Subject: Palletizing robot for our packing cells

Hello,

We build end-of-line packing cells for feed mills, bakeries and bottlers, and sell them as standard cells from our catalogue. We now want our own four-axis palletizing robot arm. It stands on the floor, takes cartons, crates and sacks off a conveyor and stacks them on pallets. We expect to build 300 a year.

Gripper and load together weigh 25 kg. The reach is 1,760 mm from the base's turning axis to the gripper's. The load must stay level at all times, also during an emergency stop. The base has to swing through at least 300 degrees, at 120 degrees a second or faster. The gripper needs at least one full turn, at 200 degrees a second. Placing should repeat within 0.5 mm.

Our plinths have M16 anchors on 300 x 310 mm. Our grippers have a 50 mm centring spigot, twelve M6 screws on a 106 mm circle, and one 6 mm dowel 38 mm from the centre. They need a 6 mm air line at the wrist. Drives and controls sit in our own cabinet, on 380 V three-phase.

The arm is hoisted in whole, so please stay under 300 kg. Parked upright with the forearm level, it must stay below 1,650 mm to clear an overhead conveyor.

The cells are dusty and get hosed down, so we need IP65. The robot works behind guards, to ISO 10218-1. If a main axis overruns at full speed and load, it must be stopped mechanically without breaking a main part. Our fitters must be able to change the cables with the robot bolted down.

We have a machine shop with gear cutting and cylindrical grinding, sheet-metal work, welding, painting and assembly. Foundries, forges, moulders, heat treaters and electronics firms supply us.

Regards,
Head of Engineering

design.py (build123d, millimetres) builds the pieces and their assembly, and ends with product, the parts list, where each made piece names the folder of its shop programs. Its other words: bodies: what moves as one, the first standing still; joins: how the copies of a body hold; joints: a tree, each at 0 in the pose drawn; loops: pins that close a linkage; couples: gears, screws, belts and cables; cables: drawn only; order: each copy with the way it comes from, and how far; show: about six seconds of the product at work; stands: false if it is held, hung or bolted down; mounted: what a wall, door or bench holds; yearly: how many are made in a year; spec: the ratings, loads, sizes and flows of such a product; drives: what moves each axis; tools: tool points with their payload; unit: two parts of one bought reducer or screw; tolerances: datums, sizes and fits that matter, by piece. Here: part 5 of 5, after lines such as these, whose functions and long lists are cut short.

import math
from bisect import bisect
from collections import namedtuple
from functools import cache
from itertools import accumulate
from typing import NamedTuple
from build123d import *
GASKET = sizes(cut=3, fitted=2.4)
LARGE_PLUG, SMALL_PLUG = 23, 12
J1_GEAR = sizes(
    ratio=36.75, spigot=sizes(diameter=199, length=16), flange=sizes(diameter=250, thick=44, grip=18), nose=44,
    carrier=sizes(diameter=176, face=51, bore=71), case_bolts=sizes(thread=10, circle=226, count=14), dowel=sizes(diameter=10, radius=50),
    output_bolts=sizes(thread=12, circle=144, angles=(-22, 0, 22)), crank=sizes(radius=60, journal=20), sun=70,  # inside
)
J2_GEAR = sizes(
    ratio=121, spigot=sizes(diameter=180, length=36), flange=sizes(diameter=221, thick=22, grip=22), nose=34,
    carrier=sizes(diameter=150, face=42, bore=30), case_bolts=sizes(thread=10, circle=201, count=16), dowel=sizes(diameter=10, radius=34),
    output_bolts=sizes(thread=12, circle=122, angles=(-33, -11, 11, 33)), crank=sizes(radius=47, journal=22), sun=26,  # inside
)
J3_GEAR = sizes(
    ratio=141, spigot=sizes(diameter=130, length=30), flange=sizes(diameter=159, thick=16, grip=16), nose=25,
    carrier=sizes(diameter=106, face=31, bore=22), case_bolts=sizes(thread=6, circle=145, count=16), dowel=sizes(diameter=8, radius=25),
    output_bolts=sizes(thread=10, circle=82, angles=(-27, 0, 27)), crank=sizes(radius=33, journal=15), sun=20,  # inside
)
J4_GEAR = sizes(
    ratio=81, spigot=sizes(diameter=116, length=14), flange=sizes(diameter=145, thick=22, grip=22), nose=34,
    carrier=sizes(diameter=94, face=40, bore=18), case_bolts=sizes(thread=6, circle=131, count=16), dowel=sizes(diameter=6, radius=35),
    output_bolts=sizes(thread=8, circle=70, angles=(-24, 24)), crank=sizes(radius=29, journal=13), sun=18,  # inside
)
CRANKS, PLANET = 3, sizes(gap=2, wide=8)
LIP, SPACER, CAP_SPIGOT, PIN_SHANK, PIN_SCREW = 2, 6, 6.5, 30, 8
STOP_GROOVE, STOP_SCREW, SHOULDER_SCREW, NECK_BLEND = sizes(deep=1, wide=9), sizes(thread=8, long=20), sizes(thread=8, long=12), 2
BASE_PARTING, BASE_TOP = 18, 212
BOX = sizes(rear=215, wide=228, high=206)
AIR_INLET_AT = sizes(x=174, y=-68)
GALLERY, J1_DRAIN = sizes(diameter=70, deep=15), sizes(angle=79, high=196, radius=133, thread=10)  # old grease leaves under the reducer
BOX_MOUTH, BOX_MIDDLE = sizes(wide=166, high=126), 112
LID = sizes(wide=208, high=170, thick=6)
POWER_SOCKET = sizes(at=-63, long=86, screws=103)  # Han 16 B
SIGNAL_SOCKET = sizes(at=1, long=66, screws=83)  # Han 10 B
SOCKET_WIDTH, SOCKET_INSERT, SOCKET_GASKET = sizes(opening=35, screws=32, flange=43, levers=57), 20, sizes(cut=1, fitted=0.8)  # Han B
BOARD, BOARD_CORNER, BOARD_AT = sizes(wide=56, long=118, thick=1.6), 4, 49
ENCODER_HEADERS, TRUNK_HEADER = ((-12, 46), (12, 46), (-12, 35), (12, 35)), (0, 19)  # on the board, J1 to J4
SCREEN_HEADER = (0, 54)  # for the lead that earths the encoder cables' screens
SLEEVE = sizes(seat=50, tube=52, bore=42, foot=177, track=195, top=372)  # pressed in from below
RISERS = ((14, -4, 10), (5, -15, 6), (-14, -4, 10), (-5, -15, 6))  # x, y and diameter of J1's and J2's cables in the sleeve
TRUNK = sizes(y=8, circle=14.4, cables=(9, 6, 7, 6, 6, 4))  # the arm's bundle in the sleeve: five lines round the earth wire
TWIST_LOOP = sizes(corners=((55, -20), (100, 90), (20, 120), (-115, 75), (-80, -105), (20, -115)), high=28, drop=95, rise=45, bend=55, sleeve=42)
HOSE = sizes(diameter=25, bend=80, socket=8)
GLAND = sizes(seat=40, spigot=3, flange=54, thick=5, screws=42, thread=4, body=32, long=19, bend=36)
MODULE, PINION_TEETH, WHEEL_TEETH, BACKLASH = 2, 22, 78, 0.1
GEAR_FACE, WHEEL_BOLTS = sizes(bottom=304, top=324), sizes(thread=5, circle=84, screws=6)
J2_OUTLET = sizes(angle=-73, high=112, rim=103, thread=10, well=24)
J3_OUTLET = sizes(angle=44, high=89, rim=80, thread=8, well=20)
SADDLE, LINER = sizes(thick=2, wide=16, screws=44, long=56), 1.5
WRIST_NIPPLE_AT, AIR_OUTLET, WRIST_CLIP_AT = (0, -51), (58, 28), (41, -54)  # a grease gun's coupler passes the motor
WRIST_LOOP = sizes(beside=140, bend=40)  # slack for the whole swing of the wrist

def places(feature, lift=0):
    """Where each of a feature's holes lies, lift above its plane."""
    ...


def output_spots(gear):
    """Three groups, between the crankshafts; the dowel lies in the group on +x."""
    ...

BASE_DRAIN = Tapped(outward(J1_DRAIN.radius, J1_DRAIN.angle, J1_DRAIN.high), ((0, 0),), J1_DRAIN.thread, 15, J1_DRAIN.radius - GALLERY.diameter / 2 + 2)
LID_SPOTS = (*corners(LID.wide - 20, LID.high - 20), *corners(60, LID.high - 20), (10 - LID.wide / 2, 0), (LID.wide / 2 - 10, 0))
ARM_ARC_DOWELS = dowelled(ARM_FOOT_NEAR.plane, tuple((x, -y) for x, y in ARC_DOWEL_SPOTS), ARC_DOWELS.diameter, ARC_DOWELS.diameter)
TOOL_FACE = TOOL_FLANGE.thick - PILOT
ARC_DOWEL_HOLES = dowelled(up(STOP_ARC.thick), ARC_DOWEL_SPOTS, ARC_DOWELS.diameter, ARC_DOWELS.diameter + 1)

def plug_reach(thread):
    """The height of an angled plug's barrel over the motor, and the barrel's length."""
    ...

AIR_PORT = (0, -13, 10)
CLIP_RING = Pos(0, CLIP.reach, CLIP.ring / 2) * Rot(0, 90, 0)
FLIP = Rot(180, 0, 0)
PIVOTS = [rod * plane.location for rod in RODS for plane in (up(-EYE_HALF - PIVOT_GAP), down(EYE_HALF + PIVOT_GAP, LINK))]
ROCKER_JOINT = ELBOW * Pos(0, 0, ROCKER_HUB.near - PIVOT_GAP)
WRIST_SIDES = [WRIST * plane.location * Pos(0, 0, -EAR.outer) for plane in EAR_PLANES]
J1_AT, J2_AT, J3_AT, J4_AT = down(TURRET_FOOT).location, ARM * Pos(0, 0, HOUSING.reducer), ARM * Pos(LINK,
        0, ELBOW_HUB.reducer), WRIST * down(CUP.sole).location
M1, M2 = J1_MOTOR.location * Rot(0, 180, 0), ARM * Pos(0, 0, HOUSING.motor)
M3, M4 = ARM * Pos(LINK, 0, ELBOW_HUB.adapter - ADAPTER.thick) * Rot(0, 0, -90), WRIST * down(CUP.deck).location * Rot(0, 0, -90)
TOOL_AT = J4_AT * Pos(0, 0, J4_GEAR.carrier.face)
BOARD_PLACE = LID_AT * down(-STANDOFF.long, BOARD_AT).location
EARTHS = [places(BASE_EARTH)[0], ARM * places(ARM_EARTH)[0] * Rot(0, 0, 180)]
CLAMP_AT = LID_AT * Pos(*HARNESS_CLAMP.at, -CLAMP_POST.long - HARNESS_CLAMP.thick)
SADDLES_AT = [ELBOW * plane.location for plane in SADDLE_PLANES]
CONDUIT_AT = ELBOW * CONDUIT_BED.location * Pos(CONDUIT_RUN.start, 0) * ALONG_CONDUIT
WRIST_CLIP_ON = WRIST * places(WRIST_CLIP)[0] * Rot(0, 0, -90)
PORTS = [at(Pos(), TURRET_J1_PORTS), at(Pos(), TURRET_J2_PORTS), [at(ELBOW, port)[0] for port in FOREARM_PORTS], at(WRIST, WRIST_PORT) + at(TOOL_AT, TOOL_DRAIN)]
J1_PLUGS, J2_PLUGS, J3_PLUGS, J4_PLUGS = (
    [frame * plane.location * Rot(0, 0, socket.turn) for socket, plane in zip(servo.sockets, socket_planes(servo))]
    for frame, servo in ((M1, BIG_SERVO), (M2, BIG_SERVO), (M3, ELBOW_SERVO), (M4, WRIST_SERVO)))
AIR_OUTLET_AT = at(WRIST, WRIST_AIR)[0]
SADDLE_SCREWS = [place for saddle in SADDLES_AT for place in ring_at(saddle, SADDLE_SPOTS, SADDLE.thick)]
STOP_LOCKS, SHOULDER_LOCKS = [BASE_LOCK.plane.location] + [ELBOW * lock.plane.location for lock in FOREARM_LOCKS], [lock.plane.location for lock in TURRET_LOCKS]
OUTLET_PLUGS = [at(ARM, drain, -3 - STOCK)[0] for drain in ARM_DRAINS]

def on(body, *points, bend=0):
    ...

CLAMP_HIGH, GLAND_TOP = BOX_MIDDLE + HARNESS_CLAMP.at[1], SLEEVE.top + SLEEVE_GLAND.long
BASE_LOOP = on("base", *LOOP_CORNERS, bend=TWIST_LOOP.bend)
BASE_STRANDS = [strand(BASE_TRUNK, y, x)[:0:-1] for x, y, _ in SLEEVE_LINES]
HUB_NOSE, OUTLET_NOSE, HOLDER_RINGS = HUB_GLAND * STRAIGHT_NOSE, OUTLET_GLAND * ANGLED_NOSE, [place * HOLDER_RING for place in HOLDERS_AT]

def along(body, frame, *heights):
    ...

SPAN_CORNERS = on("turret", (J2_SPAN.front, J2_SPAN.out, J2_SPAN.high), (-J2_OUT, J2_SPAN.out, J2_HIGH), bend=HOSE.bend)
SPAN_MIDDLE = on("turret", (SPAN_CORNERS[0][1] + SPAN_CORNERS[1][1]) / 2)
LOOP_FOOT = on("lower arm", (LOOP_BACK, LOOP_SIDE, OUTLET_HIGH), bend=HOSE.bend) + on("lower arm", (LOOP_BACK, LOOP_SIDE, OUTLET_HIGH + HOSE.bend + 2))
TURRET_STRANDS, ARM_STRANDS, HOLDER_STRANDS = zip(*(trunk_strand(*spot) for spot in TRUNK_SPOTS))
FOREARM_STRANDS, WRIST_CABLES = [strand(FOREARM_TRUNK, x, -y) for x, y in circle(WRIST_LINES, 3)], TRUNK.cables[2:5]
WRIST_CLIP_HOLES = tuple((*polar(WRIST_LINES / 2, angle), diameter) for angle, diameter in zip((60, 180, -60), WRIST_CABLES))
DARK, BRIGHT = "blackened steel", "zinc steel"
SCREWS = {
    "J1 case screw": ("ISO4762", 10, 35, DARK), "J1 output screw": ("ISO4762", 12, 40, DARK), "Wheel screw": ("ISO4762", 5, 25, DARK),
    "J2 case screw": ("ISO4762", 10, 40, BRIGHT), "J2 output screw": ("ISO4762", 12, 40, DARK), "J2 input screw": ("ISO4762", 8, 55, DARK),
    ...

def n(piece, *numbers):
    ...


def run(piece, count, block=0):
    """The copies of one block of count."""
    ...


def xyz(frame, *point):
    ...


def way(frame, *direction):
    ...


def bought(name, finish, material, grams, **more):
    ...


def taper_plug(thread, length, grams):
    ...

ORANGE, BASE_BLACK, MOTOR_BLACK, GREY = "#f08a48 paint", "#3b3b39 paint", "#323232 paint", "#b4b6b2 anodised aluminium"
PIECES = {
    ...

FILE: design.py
    "Drain plug": taper_plug(6, 6, 1), "Shoulder drain plug": taper_plug(6, 6, 1), "Base drain plug": taper_plug(J1_DRAIN.thread, 10, 4),
    "J2 outlet plug": taper_plug(J2_OUTLET.thread, 10, 4), "J3 outlet plug": taper_plug(J3_OUTLET.thread, 8, 2),
    "Saddle liner": bought("slit rubber clamp liner 23/20", "black rubber", "rubber EPDM", 2.4),
    "Harness liner": bought("slit rubber clamp insert 23 mm, gripping three cables", "black rubber", "rubber EPDM", 6),
    "Wrist clip": bought("P-clip DIN 3016 with a slit rubber insert for three cables", "black rubber", "steel", 8),
    "End screw": {"bought": f"ISO10642 M{PIN_SCREW}x20", "finish": BRIGHT}, "Thread plug": {"bought": "ISO4026 M6x6", "finish": ORANGE},
    "Shaft set screw": {"bought": "ISO4026 M8x12"}, "Stop screw": {"bought": f"ISO4026 M{STOP_SCREW.thread}x{STOP_SCREW.long}"},
    "Shoulder stop screw": {"bought": f"ISO4026 M{SHOULDER_SCREW.thread}x{SHOULDER_SCREW.long}"}, "Bracket dowel": {"bought": "ISO2338 8x16"},
    **{name: {"bought": f"{standard} M{thread}x{length}", "finish": finish} for name, (standard, thread, length, finish) in SCREWS.items()},
}


def motor_fixed(name, k=0):
    return [f"{name} {part}-{k + 1}" for part in ("case", "stator", "winding", "brake", "encoder")] + run(f"{name} bearing", 2, k)


def gear_case(axis):
    return n(f"{axis} reducer case") + n(f"{axis} reducer seal") + run(f"{axis} reducer bearing", 2)


def gear_carrier(axis):
    return n(f"{axis} reducer carrier") + run(f"{axis} reducer disc", 2) + run(f"{axis} reducer crank", CRANKS)


def case_screws(axis, gear):
    return run(f"{axis} case screw", gear.case_bolts.count)


def case_side(axis, gear):
    return gear_case(axis) + n(f"{axis} case O-ring") + case_screws(axis, gear)


def output_screws(axis, gear):
    return run(f"{axis} output screw", len(output_spots(gear)))


def output_side(axis, gear):
    return gear_carrier(axis) + n(f"{axis} carrier O-ring") + n(f"{axis} dowel") + output_screws(axis, gear)


def pin_side(k):
    washers = n("End washer", k + 1) + n("Bearing washer", k + 1)
    return n("Rod pin", k + 1) + run("Pivot bearing cone", 2, k) + n("Pivot spacer", k + 1) + washers + n("End screw", k + 1, k + 6)


def cap_side(k):
    return n("Pivot shim", k + 1) + n("Pivot cap", k + 1) + n("Cap O-ring", k + 1)


def earth(k):
    return n("Earth lug", k) + n("Toothed washer", k) + n("Earth screw", k)


def eye_side(k):
    return n("Rod seal", k + 1) + run("Pivot bearing cup", 2, k) + cap_side(k) + run("Rod cap screw", 6, k)


def hand(k):
    return n("Hand gasket", k + 1) + n("Hand cover", k + 1) + run("Hand cover screw", 4, k)


LINERS = run("Saddle liner", 3) + n("Harness liner")
ELBOW_STOP_PINS = run("Elbow stop pin", 2) + n("Rod stop pin")
BODIES = {
    "base": n("Base"),
    "turret": n("Turret") + n("Rod bracket") + run("Bracket screw", 4) + run("Bracket dowel", 2) + n("Cable sleeve") + n("Sleeve gland")
    + n("Centre bearing outer") + case_side("J1", J1_GEAR) + case_side("J2", J2_GEAR)
    + motor_fixed("Large motor") + motor_fixed("Large motor", 1) + run("Motor O-ring", 2) + run("Motor screw", 8)
    + run("Motor plug", 2) + run("Encoder plug", 2) + n("Shoulder holder") + run("Holder screw", 2) + n("Shoulder drain plug")
    + run("Shoulder stop pin", 2) + run("Shoulder stop screw", 2) + run("J2 buffer", 2) + run("Grease nipple", 2) + run("Drain plug", 2) + pin_side(0),
    "J1 centre gear": n("J1 centre gear") + n("Centre wheel") + run("Wheel screw", WHEEL_BOLTS.screws) + n("Centre bearing inner") + n("Carrier bearing inner"),
    "J1 rotor": n("Large motor rotor") + n("J1 pinion") + n("End washer", 5) + n("End screw", 5),
    "lower arm": n("Lower arm") + output_side("J2", J2_GEAR) + output_side("J3", J3_GEAR) + n("Stop arc") + run("Arc screw", 3) + run("Arc dowel", 2)
    + n("Hub gasket") + n("Hub cover") + run("Hub cover screw", 6) + earth(2) + hand(0) + n("J2 outlet plug") + n("J3 outlet plug")
    + n("Hub gland") + run("Hub gland screw", 4) + n("Outlet gland") + run("Outlet gland screw", 4)
    + n("Rocker axle") + run("Axle screw", 6) + run("Rocker bearing cone", 2) + n("Rocker spacer") + n("Rocker washer") + n("End screw", 10),
    "J2 rotor": n("Large motor rotor", 2) + n("J2 input gear") + n("J2 input screw"),
    "forearm": n("Forearm") + case_side("J3", J3_GEAR) + n("Motor adapter") + n("Adapter O-ring") + run("Adapter screw", 8) + motor_fixed("Elbow motor")
    + n("Motor O-ring", 3) + run("Motor screw", 4, 2) + n("Motor plug", 3) + n("Encoder plug", 3)
    + ELBOW_STOP_PINS + n("Stop screw", 2, 3, 4) + run("J3 buffer", 3) + n("Grease nipple", 3) + n("Drain plug", 3) + run("Thread plug", 4) + hand(1) + hand(2)
    + n("Conduit") + run("Conduit bush", 2) + run("Saddle", 4) + LINERS + run("Saddle screw", len(SADDLE_SCREWS)) + n("Elbow holder") + run("Holder screw", 2, 1)
    + n("Wrist shaft") + n("Shaft set screw") + n("Pivot bearing cone", 9, 10),
    "J3 rotor": n("Elbow motor rotor") + n("J3 input gear") + n("J3 input screw"),
    "rocker": n("Rocker") + n("Rocker seal") + run("Rocker bearing cup", 2) + n("Rocker shim") + n("Rocker cap") + n("Rocker cap O-ring")
    + run("Rocker cap screw", 6) + pin_side(1) + pin_side(3),
    "rear rod": n("Rod") + eye_side(0) + eye_side(1),
    "upper rod": n("Rod", 2) + eye_side(2) + eye_side(3),
    "wrist": n("Wrist housing") + case_side("J4", J4_GEAR) + motor_fixed("Wrist motor") + n("Wrist motor O-ring") + run("Wrist motor screw", 4)
    + n("Wrist motor plug") + n("Encoder plug", 4) + n("Grease nipple", 4) + n("Air outlet") + n("Wrist clip") + n("Clip screw")
    + n("Index tab") + run("Index screw", 2)
    + run("Wrist seal", 2) + n("Pivot bearing cup", 9, 10) + cap_side(4) + cap_side(5) + run("Wrist cap screw", 12) + pin_side(2),
    "J4 rotor": n("Wrist motor rotor") + n("J4 input gear") + n("J4 input screw"),
    "flange": n("Tool flange") + output_side("J4", J4_GEAR) + n("Drain plug", 4),
}

UP, DOWN, FAR, NEAR, REAR, FRONT = [0, 0, 1], [0, 0, -1], [0, 1, 0], [0, -1, 0], [1, 0, 0], [-1, 0, 0]


def hinge(name, on, moves, frame, axis, **more):
    return {"name": name, "type": "hinge", "on": on, "moves": moves, "at": xyz(frame), "axis": axis, **more}


def step(copies, toward, travel=40, **more):
    return {"put": copies, "from": toward, "travel": travel, **more}


def group(name, *steps):
    return {"group": name, "steps": [{"put": steps[0]}, *steps[1:]]}


def reducer_group(axis, frame, *more, built_in=()):
    """The reducer with its O-rings and dowel."""
    out = way(frame)
    return group(f"{axis} reducer", [*gear_case(axis), *gear_carrier(axis), *built_in], step(n(f"{axis} case O-ring"), [-v for v in out], 50),
                 step(n(f"{axis} carrier O-ring") + n(f"{axis} dowel"), out), *more)


def motor_group(axis, name, k, frame, ring, *more):
    """The motor with its O-ring, and what its shaft carries."""
    return group(f"{axis} motor", motor_fixed(name, k) + n(f"{name} rotor", k + 1), step(ring, way(frame), 70),
                 *(step(copies, way(frame), 110) for copies in more))


def cap_steps(shim, cap, ring, out):
    """The shim, then the cap with its O-ring."""
    return [step(shim, out), group(cap[0].lower(), cap, step(ring, [-v for v in out], 12)), step([f"@{cap[0].lower()}"], out)]


def pivot_cap_steps(k, out):
    return cap_steps(*([copy] for copy in cap_side(k)), out)


def earth_steps(k, toward):
    return [step([copy], toward, 100) for copy in earth(k)]


def pivot_steps(k):
    out, back = way(PIVOTS[k]), way(PIVOTS[k], 0, 0, -1)
    bearing = lambda i: step(n("Pivot bearing cup", 2 * k + i) + n("Pivot bearing cone", 2 * k + i), out, 60)
    return [step(n("Rod pin", k + 1), out, 100), step(n("End washer", k + 1), back, 12), step(n("End screw", k + 1), back, 30),
            bearing(1), step(n("Pivot spacer", k + 1), out), bearing(2),
            step(n("Bearing washer", k + 1), out), step(n("End screw", k + 6), out), *pivot_cap_steps(k, out), step(run("Rod cap screw", 6, k), out)]


def rod_steps(k, toward):
    seals = [step(n("Rod seal", i + 1), way(PIVOTS[i]), 60) for i in (2 * k, 2 * k + 1)]
    return [group(f"rod {k + 1}", n("Rod", k + 1), *seals), step([f"@rod {k + 1}"], toward, 100), *pivot_steps(2 * k), *pivot_steps(2 * k + 1)]


def stop_steps(pins, screws, buffers, toward):
    """screws: each set screw with its lock."""
    return [step(pins, toward, 90), *(step([copy], way(lock), 45) for copy, lock in screws), step(buffers, toward)]


def hand_steps(k):
    return [step(n("Hand gasket", k + 1), FAR), step(n("Hand cover", k + 1), FAR), step(run("Hand cover screw", 4, k), FAR)]


def wrist_side(k):
    out = way(WRIST_SIDES[k])
    return [step(n("Wrist seal", k + 1), out), step(n("Pivot bearing cup", k + 9) + n("Pivot bearing cone", k + 9), out),
            *pivot_cap_steps(k + 4, out), step(run("Wrist cap screw", 6, k), out)]


SADDLE_UP = way(SADDLES_AT[0])
ORDER = [
    {"put": n("Base")}, step(n("Sleeve seal") + n("Deck O-ring") + n("Zero block"), UP), step(run("Zero block screw", 2), UP),
    step(n("Base drain plug"), way(BASE_DRAIN.plane.location)),
    *stop_steps(n("Stop pin"), zip(n("Stop screw"), STOP_LOCKS), n("J1 buffer"), UP), step(n("Air inlet"), UP),
    group("centre gear", n("J1 centre gear"), step(n("Centre wheel"), UP), step(run("Wheel screw", WHEEL_BOLTS.screws), UP)),
    group("centre bearing", n("Centre bearing inner") + n("Centre bearing outer")),
    reducer_group("J1", J1_AT, step(["@centre gear"], UP, 60), step(["@centre bearing"], UP), built_in=n("Carrier bearing inner") + n("Carrier bearing outer")),
    group("turret", n("Turret"), step(run("Bracket dowel", 2), UP), step(n("Cable sleeve"), DOWN, 130), step(["@J1 reducer"], DOWN, 180),
          step(case_screws("J1", J1_GEAR), DOWN, 70)),
    step(["@turret"], UP, 110), step(output_screws("J1", J1_GEAR), DOWN, 50),
    *earth_steps(1, DOWN), step(n("Sole gasket"), DOWN), step(n("Sole liner"), DOWN), step(n("Sole cover"), DOWN), step(run("Sole cover screw", 12), DOWN),
    step(n("Grease nipple") + n("Drain plug"), UP), step(n("Grease nipple", 2) + n("Drain plug", 2) + n("Shoulder drain plug"), NEAR),
    motor_group("J1", "Large motor", 0, M1, n("Motor O-ring"), n("J1 pinion"), n("End washer", 5), n("End screw", 5)),
    step(["@J1 motor"], UP, 80), step(run("Motor screw", 4), UP, 220),
    reducer_group("J2", J2_AT), step(["@J2 reducer"], FAR, 60), step(case_screws("J2", J2_GEAR), FAR, 60),
    *stop_steps(run("Shoulder stop pin", 2), zip(run("Shoulder stop screw", 2), SHOULDER_LOCKS), run("J2 buffer", 2), FAR),
    motor_group("J2", "Large motor", 1, M2, n("Motor O-ring", 2), n("J2 input gear"), n("J2 input screw")),
    step(["@J2 motor"], NEAR, 120), step(run("Motor screw", 4, 1), NEAR, 220),
    group("rod bracket", n("Rod bracket"), step(n("Shoulder holder"), FRONT), step(run("Holder screw", 2), FRONT)),
    {"put": ["@rod bracket"], "path": [[0, 0, 12], [130, 0, 0]]}, step(run("Bracket screw", 4), UP, 45),
    group("lower arm", n("Lower arm"), step(run("Arc dowel", 2), NEAR), step(n("Stop arc"), NEAR), step(run("Arc screw", 3), NEAR),
          step(n("J2 outlet plug"), way(OUTLET_PLUGS[0])), step(n("J3 outlet plug"), way(OUTLET_PLUGS[1]))),
    step(["@lower arm"], FAR, 60), step(output_screws("J2", J2_GEAR), FAR, 130),
    reducer_group("J3", J3_AT),
    motor_group("J3", "Elbow motor", 0, M3, n("Motor O-ring", 3), n("J3 input gear"), n("J3 input screw")),
    group("adapter", n("Motor adapter"), step(n("Adapter O-ring"), FAR)),
    group("forearm", n("Forearm"), step(["@J3 reducer"], FAR, 70), step(case_screws("J3", J3_GEAR), FAR),
          *stop_steps(ELBOW_STOP_PINS, zip(n("Stop screw", 2, 3, 4), STOP_LOCKS[1:]), run("J3 buffer", 3), FAR),
          step(["@adapter"], NEAR), step(run("Adapter screw", 8), NEAR),
          step(["@J3 motor"], NEAR, 100), step(run("Motor screw", 4, 2), NEAR, 170), step(n("Grease nipple", 3), DOWN), step(n("Drain plug", 3), UP),
          step(run("Thread plug", 4), NEAR), *hand_steps(1), *hand_steps(2)),
    step(["@forearm"], NEAR, 60), step(output_screws("J3", J3_GEAR), FAR, 90), step(n("Rocker axle"), FAR), step(run("Axle screw", 6), FAR),
    group("rocker", n("Rocker"), step(n("Rocker seal"), FAR, 70)), step(["@rocker"], FAR, 80),
    step(n("Rocker bearing cup") + n("Rocker bearing cone"), FAR, 70), step(n("Rocker spacer"), FAR),
    step(n("Rocker bearing cup", 2) + n("Rocker bearing cone", 2), FAR),
    step(n("Rocker washer"), FAR), step(n("End screw", 10), FAR),
    *cap_steps(n("Rocker shim"), n("Rocker cap"), n("Rocker cap O-ring"), FAR), step(run("Rocker cap screw", 6), FAR),
    reducer_group("J4", J4_AT),

    group("wrist", n("Wrist housing"), step(["@J4 reducer"], DOWN), step(case_screws("J4", J4_GEAR), DOWN, 50),
          step(n("Tool flange"), DOWN), step(output_screws("J4", J4_GEAR), DOWN), step(n("Index tab"), NEAR), step(run("Index screw", 2), NEAR),
          step(n("Drain plug", 4), way(PORTS[3][1])), step(n("Grease nipple", 4) + n("Air outlet"), UP)),
    step(["@wrist"], FRONT, 100), step(n("Wrist shaft"), NEAR, 150), step(n("Shaft set screw"), DOWN), *wrist_side(0), *wrist_side(1),
    *rod_steps(0, REAR), *rod_steps(1, UP),
    motor_group("J4", "Wrist motor", 0, M4, n("Wrist motor O-ring"), n("J4 input gear"), n("J4 input screw")),
    step(["@J4 motor"], UP, 240), step(run("Wrist motor screw", 4), UP, 170),
    group("conduit", n("Conduit"), *(step([liner], way(CONDUIT_AT), 430) for liner in run("Saddle liner", 3)),
          step(n("Conduit bush"), way(CONDUIT_AT * FLIP)), step(n("Conduit bush", 2), way(CONDUIT_AT))),
    step(["@conduit"], SADDLE_UP, 30), step(n("Harness liner"), SADDLE_UP, 30), step(run("Saddle", 4), SADDLE_UP, 30),
    step(n("Elbow holder"), SADDLE_UP, 30), step(run("Saddle screw", len(SADDLE_SCREWS)) + run("Holder screw", 2, 1), SADDLE_UP, 25),
    step(n("Wrist clip"), UP, 25), step(n("Clip screw"), UP, 25),
    *(step(n("Motor plug", k) + n("Encoder plug", k), toward, 15) for k, toward in ((1, FAR), (2, REAR), (3, UP))),
    step(n("Wrist motor plug") + n("Encoder plug", 4), REAR, 15), *earth_steps(2, FAR),
    step(n("Outlet gland"), NEAR), step(run("Outlet gland screw", 4), NEAR),
    step(n("Hub gasket"), FAR), step(n("Hub cover"), FAR), step(run("Hub cover screw", 6) + n("Hub gland"), FAR), step(run("Hub gland screw", 4), FAR),
    *hand_steps(0), step(n("Sleeve gland"), UP, 15),
    group("clamp", n("Harness clamp"), step(run("Clamp post", 2) + n("Clamp seal"), REAR)),
    group("lid", n("Connector lid"), step(run("Standoff", 4), FRONT), step(["@clamp"], FRONT), step(run("Sealing washer", 2), REAR),
          step(run("Clamp screw", 2), REAR), step(n("Power socket gasket") + n("Signal socket gasket"), REAR),
          step(n("Power socket") + n("Signal socket"), REAR), step(run("Socket screw", 8), REAR),
          step(n("Battery board"), FRONT), step(run("Board screw", 4), FRONT)),
    step(n("Lid gasket"), REAR), step(["@lid"], REAR, 140), step(run("Lid screw", len(LID_SPOTS)), REAR),
]


# ---- Harness ----
# Every gland, holder, liner and clip opens or is slit, and each lead's crimp contacts are clicked into its plug once it is drawn in.
# So the harness is fitted, and changed, through the rear lid and the covers, with the robot bolted down.
def laid(diameter, corners):
    """Points and headings along a way."""
    runs = [(b - a).normalized() for (_, a, _), (_, b, _) in zip(corners, corners[1:])]
    marks = [(*corners[0][:2], runs[0])]
    for (body, point, bend), before, after in zip(corners[1:], runs, runs[1:]):
        back = max((bend or 4 * diameter) * math.tan(math.radians(before.get_angle(after)) / 2), diameter)
        marks += [(body, point - before * back, before), (body, point + after * back, after)]
    marks.append((*corners[-1][:2], runs[-1]))
    return [[body, [round(v, 1) for v in point], [round(v, 3) for v in heading]] for body, point, heading in marks]


def cable(diameter, finish, *ways):
    """Between one way and the next the cable hangs free, across a joint."""
    return {"d": diameter, "finish": finish, "through": [mark for corners in ways for mark in laid(diameter, corners)]}


def into_plug(body, frame, thread, lead):
    high, long = plug_reach(thread)
    return on(body, xyz(frame, 0, long + lead, high), xyz(frame, 0, long, high))


def terminal(x, y, z, lead=24):
    """Straight off a socket or a header on the lid."""
    return on("base", (x, y, z), (x - lead, y, z))


def turret_cable(k, finish, first, *last):
    x, y, diameter = RISERS[k]
    return cable(diameter, finish, first + BASE_STRANDS[k] + on("turret", (x, y, GLAND_TOP + 34)) + sum(last, []))


def arm_cable(k, finish, first, *ways):
    return cable(TRUNK.cables[k], finish, first + BASE_STRANDS[len(RISERS) + k] + TURRET_STRANDS[k][1:], ARM_STRANDS[k], *ways)


def past_holder(k, past):
    """Through the forearm's holder, and on by so much."""
    (body, start, _), (_, end, _) = HOLDER_STRANDS[k]
    return on(body, start, end + (end - start).normalized() * past)


def wrist_loop(k, past):
    """Forward beside the wrist, round into its clip, and past it by so much."""
    x, y, _ = WRIST_CLIP_HOLES[k]
    ring, out = WRIST_CLIP_ON * CLIP_RING, WRIST_LOOP.beside + WRIST_CLIP_AT[1] - y
    return (on("wrist", xyz(ring, x, WRIST_LOOP.bend + 5, out)) + on("wrist", xyz(ring, x, y, out), bend=WRIST_LOOP.bend - y)
            + on("wrist", xyz(ring, x, y, -past)))


SOCKET_BACK = BOX.rear + GASKET.fitted + LID.thick - SOCKET_INSERT
POWER_PINS = [terminal(SOCKET_BACK, POWER_SOCKET.at, BOX_MIDDLE + 16 * k - 20) for k in (2, 0, 3, 1)]
HEADERS = [terminal(*xyz(BOARD_PLACE, *spot, BOARD.thick)) for spot in ENCODER_HEADERS]
POWER, SIGNAL, AIR, EARTH, BRAID = "black rubber", "#2e3230 plastic", "#26282c plastic", "#9bb52a plastic", "#2a2a2a plastic"
EARTH_TAILS = [[xyz(place, 14, 0, 2), xyz(place, 14, 0, 26)] for place in EARTHS]
CABLES = [
    turret_cable(0, POWER, POWER_PINS[0], into_plug("turret", J1_PLUGS[0], LARGE_PLUG, 25)),
    turret_cable(1, SIGNAL, HEADERS[0], into_plug("turret", J1_PLUGS[1], SMALL_PLUG, 25)),
    turret_cable(2, POWER, POWER_PINS[1], on("turret", (-80, -50, 440)), into_plug("turret", J2_PLUGS[0], LARGE_PLUG, 60)),
    turret_cable(3, SIGNAL, HEADERS[1], on("turret", (-40, -26, 452), (-76, -34, 452), (-94, -70, 507)), into_plug("turret", J2_PLUGS[1], SMALL_PLUG, 60)),
    arm_cable(0, POWER, POWER_PINS[2], past_holder(0, 46) + into_plug("forearm", J3_PLUGS[0], LARGE_PLUG, 12)),
    arm_cable(1, SIGNAL, HEADERS[2], past_holder(1, 34) + into_plug("forearm", J3_PLUGS[1], SMALL_PLUG, 50)),
    arm_cable(2, POWER, POWER_PINS[3], HOLDER_STRANDS[2], FOREARM_STRANDS[0], wrist_loop(0, 28) + into_plug("wrist", J4_PLUGS[0], SMALL_PLUG, 8)),
    arm_cable(3, SIGNAL, HEADERS[3], HOLDER_STRANDS[3], FOREARM_STRANDS[1], wrist_loop(1, 36) + into_plug("wrist", J4_PLUGS[1], SMALL_PLUG, 10)),
    arm_cable(4, AIR, on("base", (*AIR_INLET_AT, BASE_TOP - 14), (*AIR_INLET_AT, 160)), HOLDER_STRANDS[4], FOREARM_STRANDS[2],
              wrist_loop(2, 24) + on("wrist", xyz(AIR_OUTLET_AT * Pos(0, -10), *AIR_PORT), xyz(AIR_OUTLET_AT, *AIR_PORT))),
    cable(6, SIGNAL, terminal(SOCKET_BACK, SIGNAL_SOCKET.at, BOX_MIDDLE, 30) + terminal(*xyz(BOARD_PLACE, *TRUNK_HEADER, BOARD.thick), 34)[::-1]),
    cable(TRUNK.cables[5], EARTH, on("base", *EARTH_TAILS[0], (122, 14, 48), (150, POWER_SOCKET.at, 48)) + terminal(SOCKET_BACK, POWER_SOCKET.at, 76)[::-1]),
    cable(TRUNK.cables[5], EARTH, terminal(SOCKET_BACK, POWER_SOCKET.at + 8, 76) + BASE_STRANDS[-1] + TURRET_STRANDS[-1][1:],
          ARM_STRANDS[-1][:1] + on("lower arm", xyz(HUB_NOSE, 0, 0, -34), *EARTH_TAILS[1][::-1])),
    cable(3, EARTH, terminal(*xyz(BOARD_PLACE, *SCREEN_HEADER, BOARD.thick)) + on("base", (SOCKET_BACK - 28, SIGNAL_SOCKET.at, 76))
          + terminal(SOCKET_BACK, POWER_SOCKET.at - 8, 76, 34)[::-1]),
    cable(TWIST_LOOP.sleeve, BRAID, on("base", (0, 0, SLEEVE.foot - 4)) + BASE_LOOP + along("base", CLAMP_AT, -3)),
    cable(HOSE.diameter, BRAID, along("turret", HOLDER_RINGS[0], SADDLE.wide - HOSE.socket) + SPAN_CORNERS[:1] + SPAN_MIDDLE,
          along("lower arm", HUB_NOSE, GLAND.long + 2, GLAND.long - HOSE.socket)),
    cable(HOSE.diameter, BRAID, along("lower arm", OUTLET_NOSE, GLAND.long - HOSE.socket) + LOOP_FOOT,
          along("forearm", HOLDER_RINGS[1], SADDLE.wide + 2, SADDLE.wide - HOSE.socket)),
]

J1_RATIO = WHEEL_TEETH / PINION_TEETH
product = {
    "name": "Chaifu -K1760 four-axis palletizing robot",
    "yearly": 300,
    "pieces": PIECES,
    "bodies": BODIES,
    "joins": [
        ["Cable sleeve-1", "Turret-1", "press"], ["Wrist shaft-1", "Forearm-1", "press"], ["Sleeve seal-1", "Base-1", "press"],
        ["Rocker seal-1", "Rocker-1", "press"],
        ["Centre bearing inner-1", "J1 centre gear-1", "press"], ["Clamp seal-1", "Harness clamp-1", "press"],
        ["Carrier bearing inner-1", "J1 centre gear-1", "press"],
        *([bush, pin, "press"] for bush, pin in zip(n("J1 buffer") + run("J2 buffer", 2) + run("J3 buffer", 3),
                                                    n("Stop pin") + run("Shoulder stop pin", 2) + ELBOW_STOP_PINS)),
        *([f"Rod seal-{k + 1}", f"Rod-{k // 2 + 1}", "press"] for k in range(4)),
        *([seal, "Wrist housing-1", "press"] for seal in run("Wrist seal", 2)),
        *([cone, "Wrist shaft-1", "press"] for cone in n("Pivot bearing cone", 9, 10)),
        # The dowels are m6 in H7 holes: a transition fit, tapped in
        *([dowel, "Turret-1", "press"] for dowel in run("Bracket dowel", 2)), *([dowel, "Lower arm-1", "press"] for dowel in run("Arc dowel", 2)),
        *([f"J{k} dowel-1", f"J{k} reducer carrier-1", "press"] for k in range(1, 5)),
        *([held, saddle, "clamp"] for held, saddle in zip(LINERS, run("Saddle", 4))),
        *([rubber, "Conduit-1", "press"] for rubber in run("Saddle liner", 3) + run("Conduit bush", 2)),
    ],
    # The ranges are the controller's; the stop pins meet 0.5 to 2 degrees beyond them. J2 and J3 are limited together by the wrist pivot's range,
    # which keeps the forearm between 35 degrees over the level and 90 under it: J3 reaches 80 only with J2 past 45, and -70 only with J2 under 20.
    # The forearm's own stops meet at 91 under, and at 46 over, 9 degrees before the upper parallelogram's dead centre.
    "joints": [
        hinge("J1", "base", "turret", J1_AT, UP, range=[-165, 165]),
        hinge("J2", "turret", "lower arm", J2_AT, NEAR, range=[-35, 85]),
        hinge("J3", "lower arm", "forearm", J3_AT, FAR, range=[-70, 80], after={"J2": 27}),
        hinge("rocker pivot", "lower arm", "rocker", ROCKER_JOINT, FAR),
        hinge("rear rod pivot", "turret", "rear rod", PIVOTS[0], FAR),
        hinge("upper rod pivot", "rocker", "upper rod", PIVOTS[3], FAR),
        hinge("wrist pivot", "forearm", "wrist", WRIST_SIDES[0], FAR, range=[-35, 90]),
        hinge("J4", "wrist", "flange", J4_AT, UP, range=[-360, 360]),
        hinge("J1 centre gear", "turret", "J1 centre gear", Pos(0, 0, GEAR_FACE.bottom), UP),
        hinge("J1 rotor", "turret", "J1 rotor", M1, UP),
        hinge("J2 rotor", "turret", "J2 rotor", M2, NEAR),
        hinge("J3 rotor", "forearm", "J3 rotor", M3, FAR),
        hinge("J4 rotor", "wrist", "J4 rotor", M4, UP),
    ],
    "loops": [{"between": ["rear rod", "rocker"], "at": xyz(PIVOTS[1]), "axis": FAR}, {"between": ["upper rod", "wrist"], "at": xyz(PIVOTS[2]), "axis": FAR}],
    "couples": [
        {"follows": "J1 centre gear", "drive": "J1", "ratio": -J1_GEAR.ratio, "between": ["J1 centre gear-1", "J1 reducer crank-1"], "unit": True},
        {"follows": "J1 rotor", "drive": "J1 centre gear", "ratio": -J1_RATIO, "between": ["J1 pinion-1", "Centre wheel-1"]},
        {"follows": "J2 rotor", "drive": "J2", "ratio": J2_GEAR.ratio, "between": ["J2 input gear-1", "J2 reducer crank-1"], "unit": True},
        {"follows": "J3 rotor", "drive": "J3", "ratio": -J3_GEAR.ratio, "between": ["J3 input gear-1", "J3 reducer crank-1"], "unit": True},
        {"follows": "J4 rotor", "drive": "J4", "ratio": J4_GEAR.ratio, "between": ["J4 input gear-1", "J4 reducer crank-1"], "unit": True},
    ],
    # Torques: the lower of the reducer's rating and motor x ratio x 0.85. Speeds: 3000 rpm over the ratio.
    "drives": [
        {"joint": "J1", "by": ["Large motor stator-1", "Large motor rotor-1"], "rated": 980, "peak": 2450, "speed": 138, "brake": True},
        {"joint": "J2", "by": ["Large motor stator-2", "Large motor rotor-2"], "rated": 1180, "peak": 3060, "speed": 148, "brake": True},
        {"joint": "J3", "by": ["Elbow motor stator-1", "Elbow motor rotor-1"], "rated": 412, "peak": 1029, "speed": 127, "brake": True},
        {"joint": "J4", "by": ["Wrist motor stator-1", "Wrist motor rotor-1"], "rated": 165, "peak": 412, "speed": 222, "brake": True},
    ],
    "tools": [{"on": "Tool flange-1", "at": xyz(TOOL_AT, 0, 0, TOOL_FACE), "payload_kg": 25}],
    # Rails, all from the cabinet: four servo drivers on 380 V (J1 and J2 7.5 A, peak 20 A; J3 3.5 A, peak 11 A; J4 2 A, peak 6 A) and
    # their brake outputs (24 V, 2.6 A in all) at the power socket; 5 V, 0.6 A and four RS-485 pairs at the signal socket.
    # The battery board adds 3.6 V, 0.4 mA, which keeps the encoders' turns. The cabinet's two-channel stop circuit cuts drivers and brakes.
    # Cables 1, 3, 5, 7: motor and brake of J1 to J4, from their drivers (4 x 1.5 + 2 x 0.5 mm2; J3 4 x 1; J4 4 x 0.75), each in a braided screen
    # that is earthed in its plug's shell and at the power socket's frame.
    # Cables 2, 4, 6, 8: encoders of J1 to J4, three twisted pairs in a screen, from the board to their plugs on the motors. 9: air for the gripper.
    # 10: signal socket to board. The encoders' screens have pins and a net of their own on the board, apart from the signal return;
    # they go on through 10 and two poles of the signal socket to the cabinet's frame, and by 13 to the power socket's earth.
    # 11, 12: earth of base and lower arm; the other links have theirs through their motors. 14 to 16: the braided sleeves at J1, J2 and J3.
    "cables": CABLES,
    "order": ORDER,
    "show": [
        {"move": {"J1": -45, "J2": 38, "J3": 8, "J4": 45}, "seconds": 1.2},
        {"move": {"J2": 2, "J3": 8}, "seconds": 0.8},
        {"move": {"J1": 75, "J2": 15, "J3": 30, "J4": -165}, "seconds": 1.4},
        {"move": {"J2": 66, "J3": 42}, "seconds": 1},
        {"move": {"J2": -12, "J3": -30}, "seconds": 1},
        {"move": {"J1": 0, "J2": 0, "J3": 0, "J4": 0}, "seconds": 1},
    ],
    # The stop arc's two dowel holes are reamed in one set-up in each piece, and held to their places.
    "tolerances": {name: {"features": [{"at": xyz(place), "d": bores.diameter, "size": "H7", "position": 0.03} for place in places(bores, -bores.depth / 2)]}
                   for name, bores in (("Lower arm", ARM_ARC_DOWELS), ("Stop arc", ARC_DOWEL_HOLES))},
    "stands": False,
    "mounted": ["Base-1"],
    "spec": {"grams": 260000, "size": [None, None, 1458], "ip": 65, "volts": 380, "mates": [["Tool flange-1", "PCD 106"]],
             "loads": [{"on": "Tool flange-1", "newtons": 250, "way": DOWN}]},
}
